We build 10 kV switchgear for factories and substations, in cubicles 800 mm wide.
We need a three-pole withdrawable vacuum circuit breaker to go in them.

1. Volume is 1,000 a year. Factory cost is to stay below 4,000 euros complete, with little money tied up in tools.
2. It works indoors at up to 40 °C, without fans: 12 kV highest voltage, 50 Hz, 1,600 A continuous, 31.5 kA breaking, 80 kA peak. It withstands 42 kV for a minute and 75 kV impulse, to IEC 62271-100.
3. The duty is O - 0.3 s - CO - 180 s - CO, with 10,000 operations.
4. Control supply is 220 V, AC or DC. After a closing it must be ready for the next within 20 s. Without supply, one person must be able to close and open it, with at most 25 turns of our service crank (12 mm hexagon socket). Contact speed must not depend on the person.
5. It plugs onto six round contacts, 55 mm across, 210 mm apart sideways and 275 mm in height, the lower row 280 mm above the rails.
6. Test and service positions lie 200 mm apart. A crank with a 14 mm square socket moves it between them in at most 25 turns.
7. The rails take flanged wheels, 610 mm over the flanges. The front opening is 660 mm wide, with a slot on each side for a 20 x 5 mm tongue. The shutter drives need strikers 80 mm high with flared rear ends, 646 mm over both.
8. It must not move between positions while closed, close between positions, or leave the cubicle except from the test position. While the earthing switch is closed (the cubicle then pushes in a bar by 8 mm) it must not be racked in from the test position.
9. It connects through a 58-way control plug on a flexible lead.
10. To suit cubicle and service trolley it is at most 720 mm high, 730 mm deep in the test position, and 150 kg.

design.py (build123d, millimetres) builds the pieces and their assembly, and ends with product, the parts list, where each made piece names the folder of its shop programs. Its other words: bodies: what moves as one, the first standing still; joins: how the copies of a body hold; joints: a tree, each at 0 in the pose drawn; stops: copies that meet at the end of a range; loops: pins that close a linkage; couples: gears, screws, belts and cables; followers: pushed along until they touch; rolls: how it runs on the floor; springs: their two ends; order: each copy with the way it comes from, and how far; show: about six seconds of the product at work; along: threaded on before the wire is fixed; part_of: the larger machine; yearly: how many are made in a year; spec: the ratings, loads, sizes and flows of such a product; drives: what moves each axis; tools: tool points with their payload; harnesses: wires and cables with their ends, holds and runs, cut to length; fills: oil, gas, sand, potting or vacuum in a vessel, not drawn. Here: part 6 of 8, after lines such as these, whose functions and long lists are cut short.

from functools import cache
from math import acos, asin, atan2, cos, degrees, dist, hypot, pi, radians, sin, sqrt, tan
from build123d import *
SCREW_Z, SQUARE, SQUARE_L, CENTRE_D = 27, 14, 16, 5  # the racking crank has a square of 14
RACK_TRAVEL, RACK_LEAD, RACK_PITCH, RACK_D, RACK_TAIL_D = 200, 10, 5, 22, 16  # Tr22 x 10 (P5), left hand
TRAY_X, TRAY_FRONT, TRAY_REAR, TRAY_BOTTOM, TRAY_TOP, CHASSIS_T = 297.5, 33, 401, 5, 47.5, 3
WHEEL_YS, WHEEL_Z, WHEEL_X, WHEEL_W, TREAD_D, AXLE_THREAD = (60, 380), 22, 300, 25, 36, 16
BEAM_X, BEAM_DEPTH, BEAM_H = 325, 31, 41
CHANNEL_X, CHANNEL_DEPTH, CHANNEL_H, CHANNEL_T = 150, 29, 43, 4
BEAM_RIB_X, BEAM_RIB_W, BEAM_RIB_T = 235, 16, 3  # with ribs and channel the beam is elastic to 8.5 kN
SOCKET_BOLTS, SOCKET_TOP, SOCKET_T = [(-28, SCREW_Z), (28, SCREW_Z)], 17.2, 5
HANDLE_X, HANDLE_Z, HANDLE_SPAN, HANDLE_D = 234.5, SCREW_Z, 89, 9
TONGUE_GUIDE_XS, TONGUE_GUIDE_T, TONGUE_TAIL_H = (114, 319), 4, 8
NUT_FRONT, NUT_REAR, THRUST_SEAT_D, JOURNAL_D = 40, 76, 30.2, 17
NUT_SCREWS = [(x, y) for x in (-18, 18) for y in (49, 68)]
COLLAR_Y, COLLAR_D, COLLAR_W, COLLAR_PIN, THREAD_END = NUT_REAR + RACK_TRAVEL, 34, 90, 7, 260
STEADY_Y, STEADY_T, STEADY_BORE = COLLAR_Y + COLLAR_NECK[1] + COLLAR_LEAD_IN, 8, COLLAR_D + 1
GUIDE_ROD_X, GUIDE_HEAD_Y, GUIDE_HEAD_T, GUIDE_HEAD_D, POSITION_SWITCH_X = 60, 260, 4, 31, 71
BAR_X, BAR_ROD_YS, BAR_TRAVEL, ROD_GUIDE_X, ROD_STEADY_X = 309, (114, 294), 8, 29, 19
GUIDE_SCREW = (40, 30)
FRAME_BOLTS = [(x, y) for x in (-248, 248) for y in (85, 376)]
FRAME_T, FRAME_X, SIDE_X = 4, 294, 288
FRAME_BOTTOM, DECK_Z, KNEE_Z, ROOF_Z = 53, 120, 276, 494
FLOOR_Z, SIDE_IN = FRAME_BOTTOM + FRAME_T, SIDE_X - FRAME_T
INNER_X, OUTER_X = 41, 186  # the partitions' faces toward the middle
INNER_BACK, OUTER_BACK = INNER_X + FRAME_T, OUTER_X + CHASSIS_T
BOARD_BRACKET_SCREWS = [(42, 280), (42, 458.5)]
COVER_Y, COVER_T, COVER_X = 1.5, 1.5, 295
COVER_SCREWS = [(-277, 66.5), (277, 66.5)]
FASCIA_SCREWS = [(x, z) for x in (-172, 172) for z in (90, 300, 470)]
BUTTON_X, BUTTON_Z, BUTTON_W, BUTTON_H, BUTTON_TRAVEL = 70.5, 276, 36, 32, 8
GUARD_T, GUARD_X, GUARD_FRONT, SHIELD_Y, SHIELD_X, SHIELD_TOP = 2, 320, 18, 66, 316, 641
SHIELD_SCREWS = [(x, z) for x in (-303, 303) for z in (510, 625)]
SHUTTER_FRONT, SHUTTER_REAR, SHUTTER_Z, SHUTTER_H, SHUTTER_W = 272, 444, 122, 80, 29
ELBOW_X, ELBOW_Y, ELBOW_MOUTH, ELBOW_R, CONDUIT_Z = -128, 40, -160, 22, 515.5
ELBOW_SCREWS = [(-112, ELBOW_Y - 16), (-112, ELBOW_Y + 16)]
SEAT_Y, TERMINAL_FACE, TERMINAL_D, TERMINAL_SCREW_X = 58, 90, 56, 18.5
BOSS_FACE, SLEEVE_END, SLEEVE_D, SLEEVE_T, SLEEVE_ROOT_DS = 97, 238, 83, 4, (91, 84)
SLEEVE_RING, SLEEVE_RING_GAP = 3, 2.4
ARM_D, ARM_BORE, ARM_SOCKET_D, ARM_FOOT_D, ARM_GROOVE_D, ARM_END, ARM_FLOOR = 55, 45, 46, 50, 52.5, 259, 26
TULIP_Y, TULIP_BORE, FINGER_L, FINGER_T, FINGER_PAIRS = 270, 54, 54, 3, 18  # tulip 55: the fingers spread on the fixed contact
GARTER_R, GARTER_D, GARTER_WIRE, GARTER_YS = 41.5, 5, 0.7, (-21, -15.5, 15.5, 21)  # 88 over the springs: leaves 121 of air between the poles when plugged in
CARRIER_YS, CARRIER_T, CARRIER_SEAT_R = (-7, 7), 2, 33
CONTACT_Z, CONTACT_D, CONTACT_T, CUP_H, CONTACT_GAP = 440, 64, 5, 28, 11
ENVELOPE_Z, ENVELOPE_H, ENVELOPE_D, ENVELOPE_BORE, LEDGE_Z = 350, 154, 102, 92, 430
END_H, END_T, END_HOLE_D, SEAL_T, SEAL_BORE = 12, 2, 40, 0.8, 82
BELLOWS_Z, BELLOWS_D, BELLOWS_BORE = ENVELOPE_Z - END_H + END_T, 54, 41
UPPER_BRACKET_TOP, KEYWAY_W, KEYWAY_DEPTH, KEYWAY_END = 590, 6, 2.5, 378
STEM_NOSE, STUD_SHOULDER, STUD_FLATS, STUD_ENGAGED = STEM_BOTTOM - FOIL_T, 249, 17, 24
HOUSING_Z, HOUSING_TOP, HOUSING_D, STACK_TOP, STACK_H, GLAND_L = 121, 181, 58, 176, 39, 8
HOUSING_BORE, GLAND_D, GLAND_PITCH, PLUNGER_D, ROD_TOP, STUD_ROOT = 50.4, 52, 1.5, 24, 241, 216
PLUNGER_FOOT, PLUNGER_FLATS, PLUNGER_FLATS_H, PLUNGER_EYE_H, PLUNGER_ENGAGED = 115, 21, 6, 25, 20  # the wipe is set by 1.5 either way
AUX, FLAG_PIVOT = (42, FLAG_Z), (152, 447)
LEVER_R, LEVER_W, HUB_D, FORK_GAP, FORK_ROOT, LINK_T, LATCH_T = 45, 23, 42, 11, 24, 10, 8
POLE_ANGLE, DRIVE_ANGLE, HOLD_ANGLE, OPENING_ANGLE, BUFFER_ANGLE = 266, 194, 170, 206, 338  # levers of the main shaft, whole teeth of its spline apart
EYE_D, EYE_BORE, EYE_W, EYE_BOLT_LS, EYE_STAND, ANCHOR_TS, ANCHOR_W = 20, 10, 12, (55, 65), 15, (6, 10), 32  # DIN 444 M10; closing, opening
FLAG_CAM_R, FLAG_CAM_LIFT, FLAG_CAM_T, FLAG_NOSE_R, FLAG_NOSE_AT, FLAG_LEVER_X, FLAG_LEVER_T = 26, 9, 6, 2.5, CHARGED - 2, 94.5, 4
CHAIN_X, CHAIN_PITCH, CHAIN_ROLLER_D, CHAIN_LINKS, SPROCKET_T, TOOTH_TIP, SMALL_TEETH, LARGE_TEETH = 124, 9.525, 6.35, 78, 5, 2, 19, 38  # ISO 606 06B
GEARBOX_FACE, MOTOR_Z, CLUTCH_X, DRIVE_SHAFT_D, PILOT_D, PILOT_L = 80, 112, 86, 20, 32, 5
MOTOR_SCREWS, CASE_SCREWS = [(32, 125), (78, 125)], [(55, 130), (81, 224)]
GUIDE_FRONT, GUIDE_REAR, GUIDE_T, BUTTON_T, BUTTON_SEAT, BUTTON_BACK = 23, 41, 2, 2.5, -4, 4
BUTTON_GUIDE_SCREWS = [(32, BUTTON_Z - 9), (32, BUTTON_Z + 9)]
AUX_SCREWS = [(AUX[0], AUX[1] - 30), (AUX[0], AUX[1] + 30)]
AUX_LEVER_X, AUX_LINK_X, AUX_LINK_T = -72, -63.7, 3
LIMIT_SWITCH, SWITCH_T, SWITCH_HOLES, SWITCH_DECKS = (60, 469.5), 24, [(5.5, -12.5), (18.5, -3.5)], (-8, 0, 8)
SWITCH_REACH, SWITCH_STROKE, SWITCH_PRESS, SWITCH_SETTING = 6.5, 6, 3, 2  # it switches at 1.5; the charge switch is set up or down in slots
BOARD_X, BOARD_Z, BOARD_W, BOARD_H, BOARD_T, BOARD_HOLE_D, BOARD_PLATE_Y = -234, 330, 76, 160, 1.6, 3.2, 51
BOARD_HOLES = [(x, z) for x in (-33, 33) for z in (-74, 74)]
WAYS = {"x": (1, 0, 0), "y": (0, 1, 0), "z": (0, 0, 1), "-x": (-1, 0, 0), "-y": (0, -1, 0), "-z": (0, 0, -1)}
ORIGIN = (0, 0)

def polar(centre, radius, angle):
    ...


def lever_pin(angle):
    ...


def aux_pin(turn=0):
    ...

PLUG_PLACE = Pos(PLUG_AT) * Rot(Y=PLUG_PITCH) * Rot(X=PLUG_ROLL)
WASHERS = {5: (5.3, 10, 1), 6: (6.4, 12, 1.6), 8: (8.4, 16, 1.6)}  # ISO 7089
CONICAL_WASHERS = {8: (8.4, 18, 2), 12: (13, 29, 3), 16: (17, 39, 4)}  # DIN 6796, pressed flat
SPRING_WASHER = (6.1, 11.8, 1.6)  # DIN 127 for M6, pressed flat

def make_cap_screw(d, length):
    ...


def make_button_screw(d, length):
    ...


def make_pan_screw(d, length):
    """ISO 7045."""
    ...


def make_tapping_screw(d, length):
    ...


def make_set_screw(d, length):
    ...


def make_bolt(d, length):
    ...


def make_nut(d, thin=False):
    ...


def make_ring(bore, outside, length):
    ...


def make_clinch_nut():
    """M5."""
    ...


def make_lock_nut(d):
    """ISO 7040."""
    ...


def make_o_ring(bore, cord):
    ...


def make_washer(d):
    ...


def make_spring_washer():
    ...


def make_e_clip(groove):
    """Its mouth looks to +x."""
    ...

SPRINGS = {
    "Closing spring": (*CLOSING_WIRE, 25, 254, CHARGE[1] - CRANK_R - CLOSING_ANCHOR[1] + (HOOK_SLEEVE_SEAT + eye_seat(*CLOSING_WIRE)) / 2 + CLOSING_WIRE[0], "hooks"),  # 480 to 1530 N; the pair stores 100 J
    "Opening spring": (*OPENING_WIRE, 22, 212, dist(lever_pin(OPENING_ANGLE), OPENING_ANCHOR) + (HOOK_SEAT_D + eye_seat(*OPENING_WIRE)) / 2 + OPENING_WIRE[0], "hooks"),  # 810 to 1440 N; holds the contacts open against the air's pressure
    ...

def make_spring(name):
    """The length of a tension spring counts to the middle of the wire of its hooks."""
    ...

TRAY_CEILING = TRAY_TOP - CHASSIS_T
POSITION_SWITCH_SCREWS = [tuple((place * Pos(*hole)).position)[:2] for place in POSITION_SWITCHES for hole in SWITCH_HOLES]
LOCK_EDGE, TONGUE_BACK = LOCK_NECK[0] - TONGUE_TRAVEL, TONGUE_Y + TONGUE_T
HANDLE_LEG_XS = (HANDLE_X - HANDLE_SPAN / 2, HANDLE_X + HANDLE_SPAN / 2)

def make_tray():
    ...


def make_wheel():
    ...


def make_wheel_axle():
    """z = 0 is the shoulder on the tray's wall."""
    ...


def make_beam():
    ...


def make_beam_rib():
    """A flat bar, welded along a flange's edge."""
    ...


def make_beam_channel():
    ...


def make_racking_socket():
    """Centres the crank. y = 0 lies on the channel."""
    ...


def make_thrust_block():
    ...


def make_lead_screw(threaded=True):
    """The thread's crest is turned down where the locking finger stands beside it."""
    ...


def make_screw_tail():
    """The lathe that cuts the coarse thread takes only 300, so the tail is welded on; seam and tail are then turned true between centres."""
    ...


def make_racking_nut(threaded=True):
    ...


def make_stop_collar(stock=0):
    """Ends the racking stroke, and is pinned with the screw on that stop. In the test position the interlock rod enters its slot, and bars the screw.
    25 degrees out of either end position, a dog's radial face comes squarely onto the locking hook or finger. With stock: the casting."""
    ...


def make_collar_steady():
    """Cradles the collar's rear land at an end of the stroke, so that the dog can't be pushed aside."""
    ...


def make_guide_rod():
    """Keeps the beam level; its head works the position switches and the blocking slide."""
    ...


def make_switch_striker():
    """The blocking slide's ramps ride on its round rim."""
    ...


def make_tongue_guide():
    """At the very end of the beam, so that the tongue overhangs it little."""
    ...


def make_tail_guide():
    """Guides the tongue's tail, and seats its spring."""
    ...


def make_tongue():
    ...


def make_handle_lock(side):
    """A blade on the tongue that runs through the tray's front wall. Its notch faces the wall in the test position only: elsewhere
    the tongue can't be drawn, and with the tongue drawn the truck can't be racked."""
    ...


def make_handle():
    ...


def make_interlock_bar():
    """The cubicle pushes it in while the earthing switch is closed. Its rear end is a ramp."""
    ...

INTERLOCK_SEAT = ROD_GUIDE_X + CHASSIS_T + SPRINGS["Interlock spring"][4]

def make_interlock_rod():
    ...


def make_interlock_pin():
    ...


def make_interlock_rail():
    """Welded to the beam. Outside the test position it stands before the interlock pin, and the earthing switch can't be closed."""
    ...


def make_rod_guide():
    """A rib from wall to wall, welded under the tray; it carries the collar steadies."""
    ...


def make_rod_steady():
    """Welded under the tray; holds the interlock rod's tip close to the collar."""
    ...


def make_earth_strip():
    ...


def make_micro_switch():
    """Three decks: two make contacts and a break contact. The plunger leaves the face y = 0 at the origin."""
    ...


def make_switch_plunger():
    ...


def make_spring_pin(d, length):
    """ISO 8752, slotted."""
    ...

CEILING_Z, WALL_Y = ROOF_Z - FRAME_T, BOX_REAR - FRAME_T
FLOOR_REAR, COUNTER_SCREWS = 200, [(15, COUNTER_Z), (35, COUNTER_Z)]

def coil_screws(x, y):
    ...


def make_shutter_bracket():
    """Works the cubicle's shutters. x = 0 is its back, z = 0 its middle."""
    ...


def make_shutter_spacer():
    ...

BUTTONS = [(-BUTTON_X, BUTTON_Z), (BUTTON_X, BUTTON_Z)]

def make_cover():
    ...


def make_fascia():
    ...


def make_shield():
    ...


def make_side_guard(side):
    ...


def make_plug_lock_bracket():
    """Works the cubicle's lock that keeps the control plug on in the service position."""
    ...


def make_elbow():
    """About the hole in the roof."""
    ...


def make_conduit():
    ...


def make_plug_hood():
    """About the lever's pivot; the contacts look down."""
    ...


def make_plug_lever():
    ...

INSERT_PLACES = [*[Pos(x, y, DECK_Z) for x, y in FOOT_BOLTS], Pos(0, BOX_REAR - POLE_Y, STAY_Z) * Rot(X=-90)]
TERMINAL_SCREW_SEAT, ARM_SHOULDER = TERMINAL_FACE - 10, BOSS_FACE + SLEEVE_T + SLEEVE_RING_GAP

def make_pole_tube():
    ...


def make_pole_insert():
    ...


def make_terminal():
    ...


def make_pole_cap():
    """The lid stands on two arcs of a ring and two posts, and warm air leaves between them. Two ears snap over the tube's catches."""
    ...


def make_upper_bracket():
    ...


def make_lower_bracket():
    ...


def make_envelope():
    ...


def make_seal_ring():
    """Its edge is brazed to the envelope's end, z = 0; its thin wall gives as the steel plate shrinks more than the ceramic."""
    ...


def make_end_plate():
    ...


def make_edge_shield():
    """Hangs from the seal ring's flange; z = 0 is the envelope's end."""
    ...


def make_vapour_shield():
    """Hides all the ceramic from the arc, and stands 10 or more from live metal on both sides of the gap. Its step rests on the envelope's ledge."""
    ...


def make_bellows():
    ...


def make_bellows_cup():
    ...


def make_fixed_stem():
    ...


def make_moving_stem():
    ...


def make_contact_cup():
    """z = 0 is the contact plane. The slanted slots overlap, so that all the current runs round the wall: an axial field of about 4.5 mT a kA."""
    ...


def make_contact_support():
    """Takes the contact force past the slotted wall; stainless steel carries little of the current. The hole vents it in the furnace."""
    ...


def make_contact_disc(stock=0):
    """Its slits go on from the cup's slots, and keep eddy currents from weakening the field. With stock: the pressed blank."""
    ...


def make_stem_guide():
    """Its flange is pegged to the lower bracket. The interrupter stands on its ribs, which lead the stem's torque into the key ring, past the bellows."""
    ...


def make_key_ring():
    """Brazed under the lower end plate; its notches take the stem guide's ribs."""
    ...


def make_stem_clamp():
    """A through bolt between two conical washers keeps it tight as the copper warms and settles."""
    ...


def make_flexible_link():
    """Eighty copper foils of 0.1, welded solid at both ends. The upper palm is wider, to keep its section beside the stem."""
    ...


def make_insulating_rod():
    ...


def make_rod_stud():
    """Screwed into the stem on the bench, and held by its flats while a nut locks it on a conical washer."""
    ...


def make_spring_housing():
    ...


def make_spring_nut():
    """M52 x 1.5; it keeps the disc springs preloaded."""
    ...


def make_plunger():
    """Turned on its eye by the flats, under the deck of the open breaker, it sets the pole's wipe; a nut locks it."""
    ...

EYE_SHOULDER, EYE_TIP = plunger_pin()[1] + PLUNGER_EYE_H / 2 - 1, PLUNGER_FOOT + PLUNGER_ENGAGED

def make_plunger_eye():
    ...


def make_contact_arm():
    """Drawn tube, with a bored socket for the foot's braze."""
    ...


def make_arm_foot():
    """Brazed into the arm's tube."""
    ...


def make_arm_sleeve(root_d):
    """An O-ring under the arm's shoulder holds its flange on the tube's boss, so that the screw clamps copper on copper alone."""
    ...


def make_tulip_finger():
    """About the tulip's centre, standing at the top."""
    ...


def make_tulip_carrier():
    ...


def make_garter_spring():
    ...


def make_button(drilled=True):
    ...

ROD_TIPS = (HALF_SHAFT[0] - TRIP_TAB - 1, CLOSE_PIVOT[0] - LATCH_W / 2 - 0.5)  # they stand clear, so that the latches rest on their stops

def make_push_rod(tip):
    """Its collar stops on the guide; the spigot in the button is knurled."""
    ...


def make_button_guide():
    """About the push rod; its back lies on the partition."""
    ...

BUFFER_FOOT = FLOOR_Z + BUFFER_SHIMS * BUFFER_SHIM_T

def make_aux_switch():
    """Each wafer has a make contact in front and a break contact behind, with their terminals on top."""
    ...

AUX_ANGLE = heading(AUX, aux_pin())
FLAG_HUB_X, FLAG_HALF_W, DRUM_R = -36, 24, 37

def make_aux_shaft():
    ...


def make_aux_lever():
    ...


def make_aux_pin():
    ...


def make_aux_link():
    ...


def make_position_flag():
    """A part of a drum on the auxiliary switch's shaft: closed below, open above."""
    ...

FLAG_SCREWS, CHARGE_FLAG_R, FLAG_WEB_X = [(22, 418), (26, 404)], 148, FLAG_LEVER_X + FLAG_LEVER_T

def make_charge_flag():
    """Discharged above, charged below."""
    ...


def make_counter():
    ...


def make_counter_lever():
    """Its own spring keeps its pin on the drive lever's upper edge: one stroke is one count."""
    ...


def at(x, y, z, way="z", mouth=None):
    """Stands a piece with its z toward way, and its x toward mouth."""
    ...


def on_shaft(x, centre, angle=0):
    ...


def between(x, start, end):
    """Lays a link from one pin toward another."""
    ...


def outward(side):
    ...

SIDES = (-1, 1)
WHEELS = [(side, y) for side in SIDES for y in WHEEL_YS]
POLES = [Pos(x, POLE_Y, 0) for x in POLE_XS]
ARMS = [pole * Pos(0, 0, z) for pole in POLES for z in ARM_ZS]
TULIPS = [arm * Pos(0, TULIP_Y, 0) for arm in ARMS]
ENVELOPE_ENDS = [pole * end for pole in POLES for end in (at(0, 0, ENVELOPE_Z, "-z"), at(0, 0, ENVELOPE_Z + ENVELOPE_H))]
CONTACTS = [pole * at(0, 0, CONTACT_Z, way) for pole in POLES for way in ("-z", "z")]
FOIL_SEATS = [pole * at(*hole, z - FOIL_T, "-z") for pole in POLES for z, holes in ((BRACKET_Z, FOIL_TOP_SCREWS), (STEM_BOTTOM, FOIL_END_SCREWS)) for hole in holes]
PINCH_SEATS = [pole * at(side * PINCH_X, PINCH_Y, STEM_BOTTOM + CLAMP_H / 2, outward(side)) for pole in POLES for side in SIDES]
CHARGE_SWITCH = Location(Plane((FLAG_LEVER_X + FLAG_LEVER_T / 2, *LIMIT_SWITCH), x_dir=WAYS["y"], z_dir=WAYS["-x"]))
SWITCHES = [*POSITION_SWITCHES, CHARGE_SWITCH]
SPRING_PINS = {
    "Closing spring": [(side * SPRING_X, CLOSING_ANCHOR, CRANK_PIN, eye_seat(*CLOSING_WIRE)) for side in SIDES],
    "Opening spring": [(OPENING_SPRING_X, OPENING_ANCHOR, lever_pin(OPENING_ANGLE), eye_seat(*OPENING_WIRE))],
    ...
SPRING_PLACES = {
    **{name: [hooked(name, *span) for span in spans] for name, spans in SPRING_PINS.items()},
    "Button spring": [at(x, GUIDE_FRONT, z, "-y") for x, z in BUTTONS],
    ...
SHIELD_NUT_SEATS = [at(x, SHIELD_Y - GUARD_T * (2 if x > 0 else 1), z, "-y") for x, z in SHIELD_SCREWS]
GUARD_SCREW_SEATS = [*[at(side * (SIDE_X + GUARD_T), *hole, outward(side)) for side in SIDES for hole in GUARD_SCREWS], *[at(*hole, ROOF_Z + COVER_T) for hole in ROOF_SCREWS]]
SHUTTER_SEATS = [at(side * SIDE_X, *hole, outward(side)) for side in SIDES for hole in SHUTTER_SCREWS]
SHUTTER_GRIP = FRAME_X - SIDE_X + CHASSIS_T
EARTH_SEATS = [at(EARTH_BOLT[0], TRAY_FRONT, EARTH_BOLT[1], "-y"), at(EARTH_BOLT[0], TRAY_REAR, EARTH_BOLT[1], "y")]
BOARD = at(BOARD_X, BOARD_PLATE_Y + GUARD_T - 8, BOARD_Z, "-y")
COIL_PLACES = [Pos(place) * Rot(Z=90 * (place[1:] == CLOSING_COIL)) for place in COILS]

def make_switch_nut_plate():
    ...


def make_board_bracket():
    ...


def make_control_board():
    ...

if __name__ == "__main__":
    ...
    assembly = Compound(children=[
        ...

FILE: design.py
        *[place * at(*hole, -FRAME_T, "-z") * make_cap_screw(4, 10) for place in COIL_PLACES for hole in coil_screws(0, 0)],  # Coil screw
        Pos(-BUTTON_X, 0, BUTTON_Z) * make_button(),  # Open button-1
        Pos(BUTTON_X, 0, BUTTON_Z) * make_button(),  # Close button-1
        Pos(-BUTTON_X, 0, BUTTON_Z) * make_push_rod(ROD_TIPS[0]),  # Open rod-1
        Pos(BUTTON_X, 0, BUTTON_Z) * make_push_rod(ROD_TIPS[1]),  # Close rod-1
        *[Pos(x, 0, z) * Rot(Y=180 * (x < 0)) * make_button_guide() for x, z in BUTTONS],  # Button guide
        *[at(side * (INNER_BACK + GUIDE_T), *hole, outward(side)) * make_cap_screw(4, 6) for side in SIDES for hole in BUTTON_GUIDE_SCREWS],  # Button guide screw
        *[place * make_spring("Button spring") for place in SPRING_PLACES["Button spring"]],  # Button spring
        *[at(x, GUIDE_REAR, z, "y", "-z") * make_e_clip(6) for x, z in BUTTONS],  # Button clip
        on_shaft(0, AUX) * make_aux_switch(),  # Auxiliary switch-1
        on_shaft(0, AUX, AUX_ANGLE) * make_aux_shaft(),  # Auxiliary shaft-1
        *[at(-OUTER_BACK, *hole, "-x") * make_cap_screw(5, 12) for hole in AUX_SCREWS],  # Auxiliary screw
        on_shaft(AUX_LEVER_X, AUX, AUX_ANGLE) * make_aux_lever(),  # Auxiliary lever-1
        on_shaft(AUX_LEVER_X, AUX, AUX_ANGLE) * at(LATCH_T / 2, -11, 0, "-y") * make_set_screw(4, 8),  # Auxiliary set screw-1
        on_shaft(0, aux_pin()) * make_aux_pin(),  # Auxiliary pin-1
        at(AUX_LINK_X + AUX_LINK_T + 0.3, *aux_pin(), "x", "z") * make_e_clip(6),  # Auxiliary clip-1
        between(AUX_LINK_X, lever_pin(OPENING_ANGLE), aux_pin()) * make_aux_link(),  # Auxiliary link-1
        on_shaft(0, AUX, AUX_ANGLE) * make_position_flag(),  # Position flag-1
        at(2 - FLAG_HALF_W, *AUX, "x") * make_cap_screw(3, 8),  # Drum screw-1
        make_charge_flag(),  # Charge flag-1
        *[at(FLAG_LEVER_X + FLAG_LEVER_T + 2, *hole, "x") * make_cap_screw(4, 6) for hole in FLAG_SCREWS],  # Flag screw
        make_counter(),  # Counter-1
        make_counter_lever(),  # Counter lever-1
        *[at(-INNER_BACK, *hole, "-x") * make_cap_screw(4, 10) for hole in COUNTER_SCREWS],  # Counter screw
        *[place * make_micro_switch() for place in SWITCHES],  # Micro switch
        *[place * Pos(0, -pressed, 0) * make_switch_plunger() for place, pressed in zip(SWITCHES, (SWITCH_PRESS, 0, 0))],  # Micro switch plunger
        *[at(*hole, TRAY_CEILING - SWITCH_T, "-z") * make_cap_screw(3, 30) for hole in POSITION_SWITCH_SCREWS],  # Switch screw
        *[CHARGE_SWITCH * Pos(*hole, -SWITCH_T / 2) * Rot(X=180) * make_cap_screw(3, 30) for hole in SWITCH_HOLES],  # Switch screw
        CHARGE_SWITCH * Pos(0, 0, SWITCH_T / 2 + CHASSIS_T) * make_switch_nut_plate(),  # Switch nut plate-1
        make_board_bracket(),  # Board bracket-1
        *[at(GUARD_T - SIDE_IN, *hole, "x") * make_clinch_nut() for hole in BOARD_BRACKET_SCREWS],  # Clinch nut
        *[at(-SIDE_X, *hole, "-x") * make_washer(5) for hole in BOARD_BRACKET_SCREWS],  # Board bracket washer
        *[at(-SIDE_X - WASHERS[5][2], *hole, "-x") * make_cap_screw(5, 10) for hole in BOARD_BRACKET_SCREWS],  # Board bracket screw
        *[BOARD * Pos(*hole, -8) * make_ring(3, 4.2, 8) for hole in BOARD_HOLES],  # Standoff
        BOARD * make_control_board(),  # Control board-1
        *[BOARD * Pos(*hole, BOARD_T) * make_cap_screw(3, 6) for hole in BOARD_HOLES],  # Board screw

        *[pole * make_pole_tube() for pole in POLES],  # Pole tube
        *[pole * place * make_pole_insert() for pole in POLES for place in INSERT_PLACES],  # Pole insert
        *[pole * place * at(0, 0, -FRAME_T, "-z") * make_cap_screw(10, 16) for pole in POLES for place in INSERT_PLACES],  # Pole screw
        *[pole * make_pole_cap() for pole in POLES],  # Pole cap
        *[arm * make_terminal() for arm in ARMS],  # Terminal
        *[arm * at(side * TERMINAL_SCREW_X, TERMINAL_SCREW_SEAT, 0, "y") * make_cap_screw(8, 40) for arm in ARMS for side in SIDES],  # Terminal screw
        *[pole * make_upper_bracket() for pole in POLES],  # Upper bracket
        *[pole * make_lower_bracket() for pole in POLES],  # Lower bracket
        *[pole * Pos(0, 0, UPPER_BRACKET_TOP) * make_ring(*CONICAL_WASHERS[16]) for pole in POLES],  # Stem washer
        *[pole * Pos(0, 0, UPPER_BRACKET_TOP + CONICAL_WASHERS[16][2]) * make_cap_screw(16, 90) for pole in POLES],  # Stem screw
        *[pole * make_envelope() for pole in POLES],  # Envelope
        *[end * make_seal_ring() for end in ENVELOPE_ENDS],  # Seal ring
        *[end * Pos(0, 0, END_H - END_T) * make_end_plate() for end in ENVELOPE_ENDS],  # End plate
        *[end * make_edge_shield() for end in ENVELOPE_ENDS],  # Edge shield
        *[pole * at(0, 0, ENVELOPE_Z - END_H, "-z") * make_key_ring() for pole in POLES],  # Key ring
        *[pole * make_vapour_shield() for pole in POLES],  # Vapour shield
        *[pole * Pos(0, 0, BELLOWS_Z) * make_bellows() for pole in POLES],  # Bellows
        *[pole * make_bellows_cup() for pole in POLES],  # Bellows cup
        *[pole * make_fixed_stem() for pole in POLES],  # Fixed stem
        *[pole * make_moving_stem() for pole in POLES],  # Moving stem
        *[place * make_contact_cup() for place in CONTACTS],  # Contact cup
        *[place * Pos(0, 0, CONTACT_T) * make_contact_support() for place in CONTACTS],  # Contact support
        *[place * make_contact_disc() for place in CONTACTS],  # Contact disc
        *[pole * make_stem_guide() for pole in POLES],  # Stem guide
        *[pole * make_stem_clamp() for pole in POLES],  # Stem clamp
        *[seat * make_ring(*CONICAL_WASHERS[8]) for seat in PINCH_SEATS],  # Clamp washer
        *[seat * Pos(0, 0, CONICAL_WASHERS[8][2]) * make_cap_screw(8, 50) for seat in PINCH_SEATS[1::2]],  # Clamp screw
        *[seat * Pos(0, 0, CONICAL_WASHERS[8][2]) * make_nut(8) for seat in PINCH_SEATS[0::2]],  # Clamp nut
        *[pole * make_flexible_link() for pole in POLES],  # Flexible link
        *[seat * make_ring(*CONICAL_WASHERS[8]) for seat in FOIL_SEATS],  # Link washer
        *[seat * Pos(0, 0, CONICAL_WASHERS[8][2]) * make_cap_screw(8, 25) for seat in FOIL_SEATS],  # Link screw
        *[pole * make_insulating_rod() for pole in POLES],  # Insulating rod
        *[pole * make_rod_stud() for pole in POLES],  # Rod stud
        *[pole * at(0, 0, STEM_NOSE, "-z") * make_ring(*CONICAL_WASHERS[12]) for pole in POLES],  # Rod washer
        *[pole * at(0, 0, STEM_NOSE - CONICAL_WASHERS[12][2], "-z") * make_nut(12, thin=True) for pole in POLES],  # Rod lock nut
        *[pole * make_spring_housing() for pole in POLES],  # Spring housing
        *[pole * make_spring_nut() for pole in POLES],  # Housing nut
        *[pole * Pos(0, 0, STACK_TOP - STACK_H) * make_ring(25.4, 50, STACK_H) for pole in POLES],  # Contact spring
        *[pole * make_plunger() for pole in POLES],  # Plunger
        *[pole * make_plunger_eye() for pole in POLES],  # Plunger eye
        *[pole * at(0, 0, PLUNGER_FOOT, "-z") * make_nut(12, thin=True) for pole in POLES],  # Plunger lock nut
        *[arm * make_contact_arm() for arm in ARMS],  # Contact arm
        *[arm * make_arm_foot() for arm in ARMS],  # Arm foot
        *[arm * at(0, TERMINAL_FACE + ARM_FLOOR, 0, "y") * make_ring(*CONICAL_WASHERS[16]) for arm in ARMS],  # Arm washer
        *[arm * at(0, TERMINAL_FACE + ARM_FLOOR + CONICAL_WASHERS[16][2], 0, "y") * make_cap_screw(16, 90) for arm in ARMS],  # Arm screw
        *[arm * make_arm_sleeve(SLEEVE_ROOT_DS[0]) for arm in ARMS[0::2]],  # Lower sleeve
        *[arm * make_arm_sleeve(SLEEVE_ROOT_DS[1]) for arm in ARMS[1::2]],  # Upper sleeve
        *[arm * at(0, ARM_SHOULDER - SLEEVE_RING_GAP / 2, 0, "y") * make_o_ring(ARM_FOOT_D, SLEEVE_RING) for arm in ARMS],  # Sleeve ring
        *[tulip * Rot(Y=k * 360 / FINGER_PAIRS) * Pos(side * (FINGER_T / 2 + 0.1), 0, 0) * make_tulip_finger() for tulip in TULIPS for side in SIDES for k in range(FINGER_PAIRS)],  # Tulip finger
        *[tulip * Pos(0, y, 0) * make_tulip_carrier() for tulip in TULIPS for y in CARRIER_YS],  # Tulip carrier
        *[tulip * Pos(0, y, 0) * make_garter_spring() for tulip in TULIPS for y in GARTER_YS],  # Garter spring

        make_tray(),  # Tray-1
        *[at(x, y, TRAY_CEILING, "-z") * make_cap_screw(10, 20) for x, y in FRAME_BOLTS],  # Chassis screw
        *[at(side * WHEEL_X, y, WHEEL_Z, outward(side)) * make_wheel() for side, y in WHEELS],  # Wheel
        *[at(side * TRAY_X, y, WHEEL_Z, outward(side)) * make_wheel_axle() for side, y in WHEELS],  # Wheel axle
        *[at(side * TRAY_X, y, WHEEL_Z, outward(side)) * make_ring(16.2, 26, 2) for side, y in WHEELS],  # Wheel shim
        *[at(side * (TRAY_X - CHASSIS_T), y, WHEEL_Z, outward(-side)) * make_lock_nut(10) for side, y in WHEELS],  # Axle nut
        make_beam(),  # Beam-1
        make_beam_channel(),  # Beam channel-1
        *[Pos(0, BEAM_DEPTH - BEAM_RIB_W / 2, SCREW_Z + side * (BEAM_H + BEAM_RIB_T) / 2) * make_beam_rib() for side in SIDES],  # Beam rib
        Pos(0, -CHANNEL_T, SCREW_Z) * make_racking_socket(),  # Racking socket-1
        *[at(x, -CHANNEL_T - SOCKET_T, z, "-y") * make_washer(6) for x, z in SOCKET_BOLTS],  # Socket washer
        *[at(x, -CHANNEL_T - SOCKET_T - WASHERS[6][2], z, "-y") * make_bolt(6, 25) for x, z in SOCKET_BOLTS],  # Socket bolt
        Pos(0, 0, SCREW_Z) * make_thrust_block(),  # Thrust block-1
        at(0, CHASSIS_T, SCREW_Z, "y") * make_ring(JOURNAL_D, 30, 4),  # Thrust bearing-1
        Pos(0, 0, SCREW_Z) * make_lead_screw(),  # Lead screw-1
        Pos(0, 0, SCREW_Z) * make_screw_tail(),  # Screw tail-1
        Pos(0, 0, SCREW_Z) * make_racking_nut(),  # Racking nut-1
        *[Pos(*hole, TRAY_TOP) * make_button_screw(6, 12) for hole in NUT_SCREWS],  # Nut screw
        Pos(0, COLLAR_Y, SCREW_Z) * make_stop_collar(),  # Stop collar-1
        at(-15, COLLAR_Y + COLLAR_PIN, SCREW_Z, "x") * make_spring_pin(5, 30),  # Collar pin-1
        Pos(GUIDE_ROD_X, 0, SCREW_Z) * make_guide_rod(),  # Guide rod-1
        at(GUIDE_ROD_X, GUIDE_HEAD_Y, SCREW_Z, "y") * make_switch_striker(),  # Switch striker-1
        *[at(GUIDE_ROD_X, y, SCREW_Z, way) * make_cap_screw(5, 12) for y, way in ((0, "-y"), (GUIDE_HEAD_Y + GUIDE_HEAD_T, "y"))],  # Guide rod screw
        *[Pos(side * TONGUE_GUIDE_XS[0], 0, HANDLE_Z) * make_tail_guide() for side in SIDES],  # Tail guide
        *[Pos(side * TONGUE_GUIDE_XS[1], 0, 0) * make_tongue_guide() for side in SIDES],  # Tongue guide
        *[Pos(0, 0, HANDLE_Z) * Rot(Y=180 * (side < 0)) * make_tongue() for side in SIDES],  # Tongue
        *[place * make_spring("Tongue spring") for place in SPRING_PLACES["Tongue spring"]],  # Tongue spring
        *[Pos(side * HANDLE_X, 0, HANDLE_Z) * make_handle() for side in SIDES],  # Handle
        make_handle_lock(-1),  # Left handle lock-1
        make_handle_lock(1),  # Right handle lock-1
        *[at(side * x, TONGUE_BACK + CHASSIS_T, HANDLE_Z, "y") * make_cap_screw(5, 16) for side in SIDES for x in HANDLE_LEG_XS],  # Handle screw
        make_interlock_bar(),  # Interlock bar-1
        on_shaft(0, (BAR_ROD_YS[0], SCREW_Z)) * make_interlock_pin(),  # Interlock pin-1
        on_shaft(0, (BAR_ROD_YS[1], SCREW_Z)) * make_interlock_rod(),  # Interlock rod-1
        *[at(BAR_X + 2.5, y, SCREW_Z, "x") * make_cap_screw(5, 12) for y in BAR_ROD_YS],  # Interlock screw
        at(INTERLOCK_SEAT, BAR_ROD_YS[1], SCREW_Z, "x") * make_washer(8),  # Interlock washer-1
        *[place * make_spring("Interlock spring") for place in SPRING_PLACES["Interlock spring"]],  # Interlock spring
        make_rod_guide(),  # Rod guide-1
        make_rod_steady(),  # Rod steady-1
        *[Pos(0, y, 0) * make_collar_steady() for y in (STEADY_Y - RACK_TRAVEL, STEADY_Y)],  # Collar steady
        at(GUIDE_SCREW[0], TRAY_REAR, GUIDE_SCREW[1], "y") * make_cap_screw(5, 14),  # Rod guide screw-1
        at(GUIDE_SCREW[0], TRAY_REAR - 2 * CHASSIS_T, GUIDE_SCREW[1], "-y") * make_lock_nut(5),  # Rod guide nut-1
        make_interlock_rail(),  # Interlock rail-1
        make_earth_strip(),  # Earth strip-1
        *[place * make_washer(8) for place in EARTH_SEATS],  # Earth washer
        *[place * Pos(0, 0, WASHERS[8][2]) * make_bolt(8, 16) for place in EARTH_SEATS],  # Earth bolt
        *[place * at(0, 0, -CHASSIS_T - 3, "-z") * make_nut(8) for place in EARTH_SEATS],  # Earth nut

        *[Pos(side * FRAME_X, 0, SHUTTER_Z) * Rot(Y=180 * (side < 0)) * make_shutter_bracket() for side in SIDES],  # Shutter bracket
        *[place * make_shutter_spacer() for place in SHUTTER_SEATS],  # Shutter spacer
        *[place * Pos(0, 0, SHUTTER_GRIP) * make_washer(6) for place in SHUTTER_SEATS],  # Shutter washer
        *[place * Pos(0, 0, SHUTTER_GRIP + WASHERS[6][2]) * make_spring_washer() for place in SHUTTER_SEATS],  # Shutter spring washer
        *[place * Pos(0, 0, SHUTTER_GRIP + WASHERS[6][2] + SPRING_WASHER[2]) * make_pan_screw(6, 25) for place in SHUTTER_SEATS],  # Shutter screw
        make_side_guard(-1),  # Left guard-1
        make_side_guard(1),  # Right guard-1
        make_shield(),  # Shield-1
        make_plug_lock_bracket(),  # Plug lock bracket-1
        *[place * make_washer(6) for place in GUARD_SCREW_SEATS],  # Guard washer
        *[place * Pos(0, 0, WASHERS[6][2]) * make_cap_screw(6, 14) for place in GUARD_SCREW_SEATS],  # Guard screw
        *[place * make_washer(6) for place in SHIELD_NUT_SEATS],  # Shield washer
        *[place * Pos(0, 0, WASHERS[6][2]) * make_nut(6) for place in SHIELD_NUT_SEATS],  # Shield nut
        *[at(x, SHIELD_Y + COVER_T, z, "y") * make_cap_screw(6, 16) for x, z in SHIELD_SCREWS],  # Shield screw
        make_cover(),  # Cover-1
        make_fascia(),  # Fascia-1

        *[at(x, COVER_Y + COVER_T, z, "y") * make_tapping_screw(2.9, 9.5) for x, z in FASCIA_SCREWS],  # Fascia screw
        *[at(x, COVER_Y, z, "-y") * make_washer(6) for x, z in COVER_SCREWS],  # Cover washer
        *[at(x, COVER_Y - WASHERS[6][2], z, "-y") * make_button_screw(6, 12) for x, z in COVER_SCREWS],  # Cover screw
        Pos(ELBOW_X, ELBOW_Y, ROOF_Z) * make_elbow(),  # Elbow-1
        *[at(*hole, CEILING_Z, "-z") * make_cap_screw(4, 12) for hole in ELBOW_SCREWS],  # Elbow screw
        make_conduit(),  # Conduit-1
        PLUG_PLACE * make_plug_hood(),  # Control plug-1
        PLUG_PLACE * make_plug_lever(),  # Plug lever-1
    ])


# ======================================================================== Product

def made(material, finish, *names, **more):
    return {name: {"folder": name.lower().replace(" ", "_"), "material": material, "finish": finish, **more} for name in names}


def bought(what, *names, **more):
    return {name: {"bought": what, **more} for name in names}


def screws(what, *names):
    return bought(what, *names, finish=ZINC)


def sprung(what, *names, **more):
    return bought(what, *names, finish="blackened steel", material="spring steel", **more)


def unit(what, fixed, moving, grams, finish, threads=(), moving_threads=()):
    """A bought unit in two pieces."""
    return {fixed: {"bought": what, "grams": grams[0], "finish": finish, "threads": list(threads)}, moving: {"bought": what, "grams": grams[1], "finish": "steel", "threads": list(moving_threads)}}


def thread(d, start, end, male=False, pitch=None):
    return {"male": male, "d": d, "pitch": pitch or {3: 0.5, 4: 0.7, 5: 0.8, 6: 1, 8: 1.25, 10: 1.5, 12: 1.75}[d], "from": list(start), "to": list(end)}


def copies(name, count, first=1):
    return [f"{name}-{first + k}" for k in range(count)]


def share(index, *names, each=1):
    """The copies that belong to the pole, arm or side of that index."""
    return [copy for name in names for copy in copies(name, each, index * each + 1)]


def joined(how, copy, *others):
    return [[copy, other, how] for other in others]


def hinge(name, moves, x, centre, span=None, on="truck", **more):
    return {"name": name, "type": "hinge", "on": on, "moves": moves, "at": [x, *centre], "axis": [1, 0, 0], **({"range": span} if span else {}), **more}


def slide(name, moves, place, way, span, on="truck", **more):
    return {"name": name, "type": "slide", "on": on, "moves": moves, "at": list(place), "axis": WAYS[way], "range": span, **more}


def pinned(first, second, x, centre, **more):
    return {"between": [first, second], "at": [x, *centre], "axis": [1, 0, 0], **more}


def spot(place, *point):
    return list((place * Pos(*point)).position)


def spring(name, index, start, end):
    """A hooked spring swings about the middle of its pin, which lies inside its eye."""
    place, length = SPRING_PLACES[name][index], SPRINGS[name][4]
    x, _, pin = SPRING_PINS[name][index][:3] if name in SPRING_PINS else (None,) * 3
    reach = dist(place.position, (x, *pin)) if pin else length
    return {"copy": f"{name}-{index + 1}", "from": [start, spot(place, 0, 0, reach - length)], "to": [end, spot(place, 0, 0, reach)]}


def put(what, way=None, travel=40, **more):
    step = {"put": [what] if isinstance(what, str) else list(what), **more}
    if isinstance(way, list):
        return {**step, "path": way}
    return {**step, "from": WAYS.get(way, way), "travel": travel} if way else step


def group(name, *steps):
    return {"group": name, "steps": list(steps)}


def from_front(*moves):
    """A way in through the open front; the moves count from the piece's place outward."""
    return [*map(list, moves), [0, -210, 0]]


def radial(angle, length=1):
    return 0, *polar(ORIGIN, length, angle)


STEEL, TURNED, TOUGH, HARD = "mild steel S235", "free-cutting steel 11SMnPb30", "steel C45", "alloy steel 42CrMo4"
GREY, RED, ZINC, SILVER, PLUG_GREY = "#d3dae3 paint", "#64100e plastic", "zinc steel", "chrome", "#b0b1ab plastic"
COIL_THREADS = [thread(4, (*hole, 0), (*hole, 7)) for hole in coil_screws(0, 0)]

PIECES = {
    **made(STEEL, GREY, "Frame shell", "Left side plate", "Right side plate", "Left outer partition", "Right outer partition", "Left inner partition",
           "Right inner partition", "Floor plate", "Frame foot", "Frame boss", "Bearing boss", "Side boss", "Needle boss", "Rocker lug", "Trip shelf", "Coil shelf", "Pawl stop", "Switch tab",
           "Doubler", "Buffer rib", "Setting lug", "Stay lug"),
    **made("structural steel S355", GREY, "Closing anchor", "Opening anchor", "Holding latch stud", "Closing latch stud", "Flag stud", "Slide stud", "Stop stud"),
    **made("steel DC01", GREY, "Cover", "Shield", "Left guard", "Right guard", "Plug lock bracket"),
    **made(STEEL, ZINC, "Tray", "Tongue guide", "Tail guide", "Interlock bar", "Rod guide", "Rod steady", "Collar steady", "Shutter bracket", "Loom cleat", "Board bracket",
           "Flag lever", "Auxiliary link", "Auxiliary lever", "Button guide", "Motor stay", "Switch nut plate", "Flywheel"),
    **made("cast steel", ZINC, "Racking socket", "Bearing flange", "Stop collar"),
    **made("structural steel S355", ZINC, "Rocker cheek", "Rocker hub", "Drive cheek", "Drive hub", "Pole link", "Drive link", "Blocking plate", "Blocking slide", "Left handle lock", "Right handle lock",
           "Interlock rail", "Locking finger", "Locking hook", "Backstop flange", "Beam", "Beam channel", "Beam rib"),
    **made(STEEL, "chrome", "Handle"),
    **made(TURNED, ZINC, "Spring post", "Shutter spacer", "Open rod", "Close rod", "Auxiliary pin", "Guide rod", "Switch striker", "Interlock pin", "Interlock rod", "Wheel"),
    **made(TOUGH, ZINC, "Wheel axle", threads=[thread(10, (0, 0, -AXLE_THREAD), (0, 0, -3), male=True)]),
    **made(TOUGH, ZINC, "Lead screw", "Screw tail", "Tongue"),
    **made(TOUGH, "blackened steel", "Spring crank", "Drive wheel", "Large sprocket", "Small sprocket", "Flag cam"),
    **made(TOUGH, "blackened steel", "Plunger", threads=[thread(12, (0, 0, PLUNGER_FOOT), (0, 0, EYE_TIP + 5))]),
    **made(HARD, "blackened steel", "Plunger eye", threads=[thread(12, (0, 0, EYE_SHOULDER + 3), (0, 0, EYE_TIP), male=True)]),
    **made(HARD, "blackened steel", "Main shaft", "Charging shaft", "Shaft lever", "Roller lever", "Holding latch", "Closing latch"),
    **made(HARD, "steel", "Worm", "Lifter pin", "Rocker pin", "Drive pivot", "Opening pin", "Crank pin", "Drive dog", "Drive shaft", "Half shaft", "Closing cam", "Pawl"),
    **made("case-hardening steel 16MnCr5", "steel", "Link pin"),
    **made("bearing steel 100Cr6", "steel", "Roller"),
    **made("bronze CuSn12", "bronze", "Racking nut", "Worm wheel", "Sprocket bush", "Drive bush", "Front worm bush", "Rear worm bush", "Hook sleeve"),
    **made("cast iron", "steel", "Thrust block"),
    **made("aluminium A356", "aluminium", "Worm case", "Motor bracket"),
    **made("aluminium 5754", "aluminium", "Trip plate"),
    **made("aluminium 6101-T6", SILVER, "Upper bracket", "Lower bracket"),
    **made("spring steel", "blackened steel", *SPRINGS),
    **made("ABS V0", "#eceff3 plastic", "Fascia"),
    **made("ABS V0", "#a81c24 plastic", "Open button", folder="button"),
    **made("ABS V0", "#3c7d44 plastic", "Close button", folder="button"),
    **made("ABS V0", "#a81c24 plastic", "Position flag"),
    **made("ABS V0", "#e2662c plastic", "Charge flag"),
    **made("TPE", "#d5d8de plastic", "Shaft cap"),
    **made("FR4", "green plastic", "Control board"),
    **made("cast epoxy", RED, "Pole tube", "Insulating rod", "Lower sleeve", "Upper sleeve"),
    **made("PC V0", RED, "Pole cap"),
    **made("brass C360", "brass", "Pole insert"),
    **made("copper ETP", SILVER, "Terminal", "Contact arm", "Arm foot", "Tulip finger", "Stem clamp"),
    **made("copper ETP", "copper", "Earth strip"),
    **made("laminated busbar copper", SILVER, "Flexible link"),
    **made("copper OFHC", "copper", "Fixed stem", "Contact cup"),
    **made("copper OFHC", "copper", "Moving stem", threads=[thread(12, (0, 0, STEM_NOSE), (0, 0, STEM_NOSE + STUD_ENGAGED + 5))]),
    **made("copper-chromium contact", "copper", "Contact disc"),
    **made("ceramic Al2O3", "white plastic", "Envelope"),
    **made("nickel alloy Kovar", "steel", "Seal ring"),
    **made("stainless steel 304", "stainless steel", "End plate", "Key ring", "Edge shield", "Vapour shield", "Bellows cup", "Contact support", "Tulip carrier", "Buffer shim"),
    **made("stainless steel 316L", "stainless steel", "Bellows"),
    **made("PA6-GF30", "black plastic", "Stem guide"),
    **made(TOUGH, ZINC, "Rod stud", threads=[thread(12, (0, 0, STUD_SHOULDER + 3), (0, 0, STEM_NOSE + STUD_ENGAGED), male=True)]),
    **made(TURNED, ZINC, "Spring housing", threads=[thread(GLAND_D, (0, 0, HOUSING_Z), (0, 0, HOUSING_Z + GLAND_L), pitch=GLAND_PITCH)]),
    **made(TURNED, ZINC, "Housing nut", threads=[thread(GLAND_D, (0, 0, HOUSING_Z), (0, 0, HOUSING_Z + GLAND_L), male=True, pitch=GLAND_PITCH)]),

    **unit("universal gear motor 220 V AC/DC 70 W, 8 rpm, 40 N m, with pilot 32 h7 and shaft 20 p6", "Gear motor", "Motor shaft", (2300, 150), "dark grey paint",
           [thread(6, (GEARBOX_FACE, *hole), (GEARBOX_FACE - 15, *hole)) for hole in MOTOR_SCREWS]),
    **unit("push solenoid actuator 220 V AC/DC 220 W, short duty, with built-in rectifier", "Trip coil", "Trip coil plunger", (280, 10), "black paint", COIL_THREADS),
    **unit("push solenoid actuator 220 V AC/DC 220 W, short duty, with built-in rectifier", "Closing coil", "Closing coil plunger", (280, 10), "black paint", COIL_THREADS),
    **unit("push solenoid actuator 5 A", "Overcurrent coil", "Overcurrent coil plunger", (280, 10), "black paint", COIL_THREADS),
    **unit("pull solenoid actuator 220 V AC/DC 4 W with built-in rectifier and make contact", "Lock magnet", "Lock magnet plunger", (280, 10), "black paint", COIL_THREADS),
    **unit("adjustable hydraulic buffer 32 x 4 stroke, 40 J", "Buffer", "Buffer rod", (260, 40), "blackened steel", [thread(8, (0, 0, BUFFER_FOOT), (0, 0, BUFFER_FOOT + 15))]),
    **unit("rotary auxiliary switch 10 NO + 10 NC, 220 V 10 A, with marked leads fitted", "Auxiliary switch", "Auxiliary shaft", (380, 60), "blue plastic",
           [thread(5, (-OUTER_X, 0, z - AUX[1]), (10 - OUTER_X, 0, z - AUX[1])) for _, z in AUX_SCREWS], [thread(3, (-FLAG_HALF_W, 0, 0), (-FLAG_HALF_W - 8, 0, 0))]),
    **unit("micro switch block 2 NO + 1 NC, 250 V 16 A AC, 220 V 2 A DC, stroke 6", "Micro switch", "Micro switch plunger", (18, 0.4), "black plastic"),
    **bought("58-way control plug 250 V 10 A with locking lever", "Control plug", finish=PLUG_GREY, material="PC V0", grams=380),
    **bought("58-way control plug 250 V 10 A with locking lever", "Plug lever", finish=PLUG_GREY, material="PC V0", grams=60),
    **bought("conduit elbow 36 with clip", "Elbow", finish=PLUG_GREY, material="PA6", grams=60,
             threads=[thread(4, (x - ELBOW_X, y - ELBOW_Y, 0), (x - ELBOW_X, y - ELBOW_Y, 10)) for x, y in ELBOW_SCREWS]),
    **bought("corrugated conduit 36", "Conduit", finish="#6b6862 plastic", material="PA6", grams=150),
    **unit("five-digit mechanical stroke counter with spring-return lever", "Counter", "Counter lever", (55, 5), "black plastic", [thread(4, (-INNER_X, *hole), (8 - INNER_X, *hole)) for hole in COUNTER_SCREWS]),
    **bought(f"roller chain 06B-1, {CHAIN_LINKS} links", "Chain", finish="blackened steel", grams=305),
    **unit("drawn cup roller clutch 25x32x20 with inner ring 20x25x20", "Roller clutch", "Clutch race", (30, 27), "steel"),
    **unit("drawn cup roller clutch with needle bearings HFL2530 25x32x30, with inner ring 20x25x30", "Clutch bearing", "Clutch bearing race", (44, 40), "steel"),
    **unit("one-way ball bearing CSK25P 25x52x15 with keyway, 85 N m", "Backstop", "Backstop race", (95, 45), "steel"),
    **bought("parallel key DIN 6885-3 B 8x5x14", "Backstop key", "Flywheel key", finish="steel", material=TOUGH, grams=4),
    **bought("parallel key DIN 6885-3 B 8x5x28", "Cam key", finish="steel", material=TOUGH, grams=9),
    **bought("drawn cup needle bearing HK1210 12x16x10", "Needle bearing", finish="steel", grams=5),
    **bought("full complement drawn cup needle bearing HN1210 12x16x10", "Roller bearing", finish="steel", grams=5),
    **bought("needle thrust bearing 17x30x4 with washers", "Thrust bearing", finish="steel", grams=12),
    **sprung("stack of 14 disc springs DIN 2093 B50", "Contact spring", grams=320),
    **bought("garter spring 5 x 83", "Garter spring", finish="stainless steel", material="stainless spring steel 301", grams=15, flexible=True),
    **sprung("circlip DIN 471 25x1.2", "Sprocket circlip", "Shaft circlip", grams=2, flexible=True),
    **bought("shim washer DIN 988 16x26x2", "Wheel shim", finish="steel", grams=5),
    **bought("square weld nut DIN 928 M6", "Weld nut", finish="steel", material=STEEL, grams=3, threads=[thread(6, (0, 0, 0), (0, 0, 5))]),
    **bought("polyurethane rubber sleeve 8x12x25, 90 Shore A", "Stop sleeve", finish="black rubber", material="rubber", grams=2),
    **bought(f"ORING {ARM_FOOT_D}x{SLEEVE_RING}", "Sleeve ring", material="silicone"),
    **bought("nylon P-clip 7", "Cable clip", finish="black plastic", material="PA6", grams=0.8),
    **bought("self-adhesive cable tie mount 13 x 13", "Tie mount", finish="white plastic", material="PA6", grams=0.3),
    **bought("nylon snap bushing 22 for a 3 mm panel", "Outer bushing", finish="black plastic", material="PA6", grams=1),
    **bought("nylon snap bushing 22 for a 4 mm panel", "Inner bushing", finish="black plastic", material="PA6", grams=1.2),
    **bought("BEARING 6005", "Bearing outer ring", "Bearing inner ring"),
    **bought("CLINCH M5", "Clinch nut"),
    **bought("STANDOFF M3x8", "Standoff"),
    **bought("TAPPING 2.9x9.5", "Fascia screw"),
    **bought("ISO2338 5x16", "Bracket dowel"),
    **bought("ISO4026 M4x8", "Auxiliary set screw"),
    **screws("ISO4762 M3x6", "Board screw"),
    **screws("ISO4762 M3x8", "Drum screw"),
    **screws("ISO4762 M3x30", "Switch screw"),
    **screws("ISO4762 M4x6", "Flag screw", "Button guide screw"),
    **screws("ISO4762 M4x10", "Coil screw", "Counter screw"),
    **screws("ISO4762 M4x12", "Flag cam screw", "Elbow screw", "Trip plate screw"),
    **screws("ISO4762 M5x10", "Board bracket screw"),
    **screws("ISO4762 M5x12", "Auxiliary screw", "Guide rod screw", "Interlock screw"),
    **screws("ISO4762 M5x14", "Rod guide screw"),
    **screws("ISO4762 M5x16", "Handle screw"),
    **screws("ISO4762 M6x14", "Cleat screw", "Guard screw"),
    **screws("ISO4762 M6x16", "Shield screw", "Stay screw"),
    **screws("ISO4762 M6x80", "Motor screw"),
    **screws("ISO4762 M8x16", "Buffer screw"),
    **screws("ISO4762 M8x20", "Case screw"),
    **screws("ISO4762 M8x25", "Link screw"),
    **screws("ISO4762 M8x40", "Terminal screw"),
    **screws("ISO4762 M8x50", "Clamp screw"),
    **screws("ISO4762 M10x16", "Pole screw"),
    **screws("ISO4762 M10x20", "Chassis screw"),
    **screws("ISO4762 M16x90", "Arm screw", "Stem screw"),
    **screws("ISO7380 M5x12", "Clip screw", "Earth stud"),
    **screws("ISO7380 M6x12", "Nut screw", "Cover screw"),
    **screws("ISO7380 M8x16", "Flange screw"),
    **screws("ISO7380 M8x25", "Backstop screw"),
    **screws("ISO7045 M6x25", "Shutter screw"),
    **bought("ISO4017 M5x25", "Setting screw"),
    **bought("ISO4017 M6x25", "Socket bolt"),
    **bought("ISO4017 M8x16", "Earth bolt"),
    **bought("ISO4032 M5", "Clip nut", "Earth stud nut", "Setting lock nut"),
    **bought("ISO4032 M6", "Shield nut"),
    **bought("ISO4032 M8", "Earth nut", "Flange nut", "Clamp nut"),
    **bought("ISO4032 M10", "Tension nut"),
    **bought("ISO4035 M10", "Eye lock nut"),
    **bought("ISO4035 M12", "Rod lock nut", "Plunger lock nut"),
    **{f"{kind} eye bolt": {"bought": f"eye bolt DIN 444 LB M10x{length}, 8.8", "finish": ZINC, "material": "steel", "threads": [thread(10, (0, 0, -EYE_D / 2), (0, 0, -length), male=True)]}
       for kind, length in zip(("Closing", "Opening"), EYE_BOLT_LS)},
    **bought("ISO7040 M5", "Rod guide nut"),
    **bought("ISO7040 M10", "Axle nut"),
    **bought("ISO7089 M5", "Board bracket washer", "Earth stud washer"),
    **bought("ISO7089 M6", "Cleat washer", "Socket washer", "Guard washer", "Shield washer", "Cover washer", "Shutter washer", "Stay washer"),
    **bought("ISO7089 M8", "Earth washer", "Interlock washer", "Case washer"),
    **bought("spring washer DIN 127 B6", "Shutter spring washer", finish=ZINC, material="spring steel", grams=0.8),
    **bought("grooved pin with neck DIN 1469 3x16", "Hook pin", finish=ZINC, grams=0.8),
    **sprung("slotted spring pin ISO 8752 3x18", "Pawl pin", grams=0.6),
    **sprung("slotted spring pin ISO 8752 4x28", "Gate pin", grams=1.7),
    **sprung("slotted spring pin ISO 8752 5x30", "Collar pin", grams=2.8),
    **sprung("slotted spring pin ISO 8752 5x40", "Locating pin", grams=3.7),
    **sprung("slotted spring pin ISO 8752 6x40", "Sprocket pin", grams=5.5),
    **sprung("slotted spring pin ISO 8752 8x40", "Hub pin", grams=9.5),
    **sprung("conical spring washer DIN 6796 8", "Link washer", "Clamp washer", grams=3),
    **sprung("conical spring washer DIN 6796 12", "Rod washer", grams=12),
    **sprung("conical spring washer DIN 6796 16", "Arm washer", "Stem washer", grams=30),
    **bought("DIN6799 6", "Button clip", "Auxiliary clip", "Slide clip"),
    **bought("DIN6799 9", "Link clip", "Lifter clip", "Opening pin clip", "Stud clip", "Half shaft clip"),
    **bought("DIN6799 12", "Rocker clip", "Pivot clip", "Hook sleeve clip"),
}

PHASES = list(enumerate("ABC"))
HANDS = list(enumerate(("left", "right")))
WHEEL_NAMES = [f"{hand} {end} wheel" for _, hand in HANDS for end in ("front", "rear")]
COIL_UNITS = [("trip coil", "Trip coil", 1), ("overcurrent coil A", "Overcurrent coil", 1), ("overcurrent coil C", "Overcurrent coil", 2),
              ("closing coil", "Closing coil", 1), ("lock magnet", "Lock magnet", 1)]
RACKING_CATCHES = ["Locking finger-1", "Locking hook-1"]
SWITCH_NAMES = ["test position switch", "service position switch", "charge switch"]


def pin_set(index):
    return share(index, "Link pin", "Link clip")


def roller_set(index):
    return share(index, "Roller", "Roller bearing")


BODIES = {  # rollers, hook sleeves and link pins turn freely, but count with their levers
    "truck": ["Frame shell-1"],  # with the tulips, whose fingers float and spread in their garter springs
    "beam": ["Beam-1", "Beam channel-1", "Racking socket-1", "Thrust block-1", "Thrust bearing-1", "Guide rod-1", "Switch striker-1", "Interlock rail-1",
             *share(0, "Socket washer", "Socket bolt", "Guide rod screw", "Tongue spring", "Tongue guide", "Tail guide", "Beam rib", each=2)],
    "lead screw": ["Lead screw-1", "Screw tail-1", "Stop collar-1", "Collar pin-1"],
    **{f"{hand} tongue": [*share(k, "Tongue", "Handle"), f"{hand.title()} handle lock-1", *share(k, "Handle screw", each=2)] for k, hand in HANDS},
    **{name: share(k, "Wheel") for k, name in enumerate(WHEEL_NAMES)},
    "interlock bar": ["Interlock bar-1", "Interlock pin-1", "Interlock rod-1", "Interlock washer-1", *copies("Interlock screw", 2)],
    "main shaft": ["Main shaft-1", *share(0, "Shaft lever", "Locating pin", each=7), *copies("Bearing inner ring", 4), "Opening pin-1", "Opening pin clip-1", *roller_set(1), *roller_set(2),
                   *[copy for k in (0, 1, 2, 11, 12) for copy in pin_set(k)], "Lifter pin-1", "Lifter clip-1", *copies("Shaft circlip", 6)],
    **{f"link {phase}": share(k, "Pole link") for k, phase in PHASES},
    **{f"rocker {phase}": [*share(k, "Rocker cheek", each=2), *share(k, "Rocker hub"), *pin_set(3 + k), *pin_set(6 + k), *RACKING_CATCHES * (k == 1)] for k, phase in PHASES},
    **{f"plunger {phase}": share(k, "Plunger", "Plunger eye", "Plunger lock nut") for k, phase in PHASES},
    **{f"contact {phase}": [*share(k, "Moving stem", "Bellows cup", "Stem clamp", "Clamp screw", "Clamp nut", "Insulating rod", "Rod stud", "Rod washer", "Rod lock nut"),
                            *share(k, "Spring housing", "Housing nut", "Contact spring"), *share(k, "Clamp washer", each=2),
                            *share(2 * k, "Contact cup", "Contact support", "Contact disc"), *share(2 * k + 1, "Link washer", "Link screw", each=2)] for k, phase in PHASES},
    "drive link": ["Drive link-1"],
    "drive lever": ["Drive hub-1", *copies("Drive cheek", 2), *pin_set(9), *pin_set(10), *roller_set(0)],
    "counter lever": ["Counter lever-1"],
    "buffer rod": ["Buffer rod-1"],
    "auxiliary link": ["Auxiliary link-1"],
    "position flag": ["Auxiliary shaft-1", "Auxiliary lever-1", "Auxiliary set screw-1", "Auxiliary pin-1", "Auxiliary clip-1", "Position flag-1", "Drum screw-1"],
    "worm": ["Worm-1"],
    # The motor's shaft and the worm wheel each stand still, behind an overrunning clutch, while the other drives
    "drive shaft": ["Drive shaft-1", "Small sprocket-1", "Sprocket pin-1", "Worm wheel-1", "Motor shaft-1", *share(0, "Roller clutch", "Clutch race", "Clutch bearing", "Clutch bearing race")],
    "large sprocket": ["Large sprocket-1", "Sprocket bush-1", "Drive dog-1"],
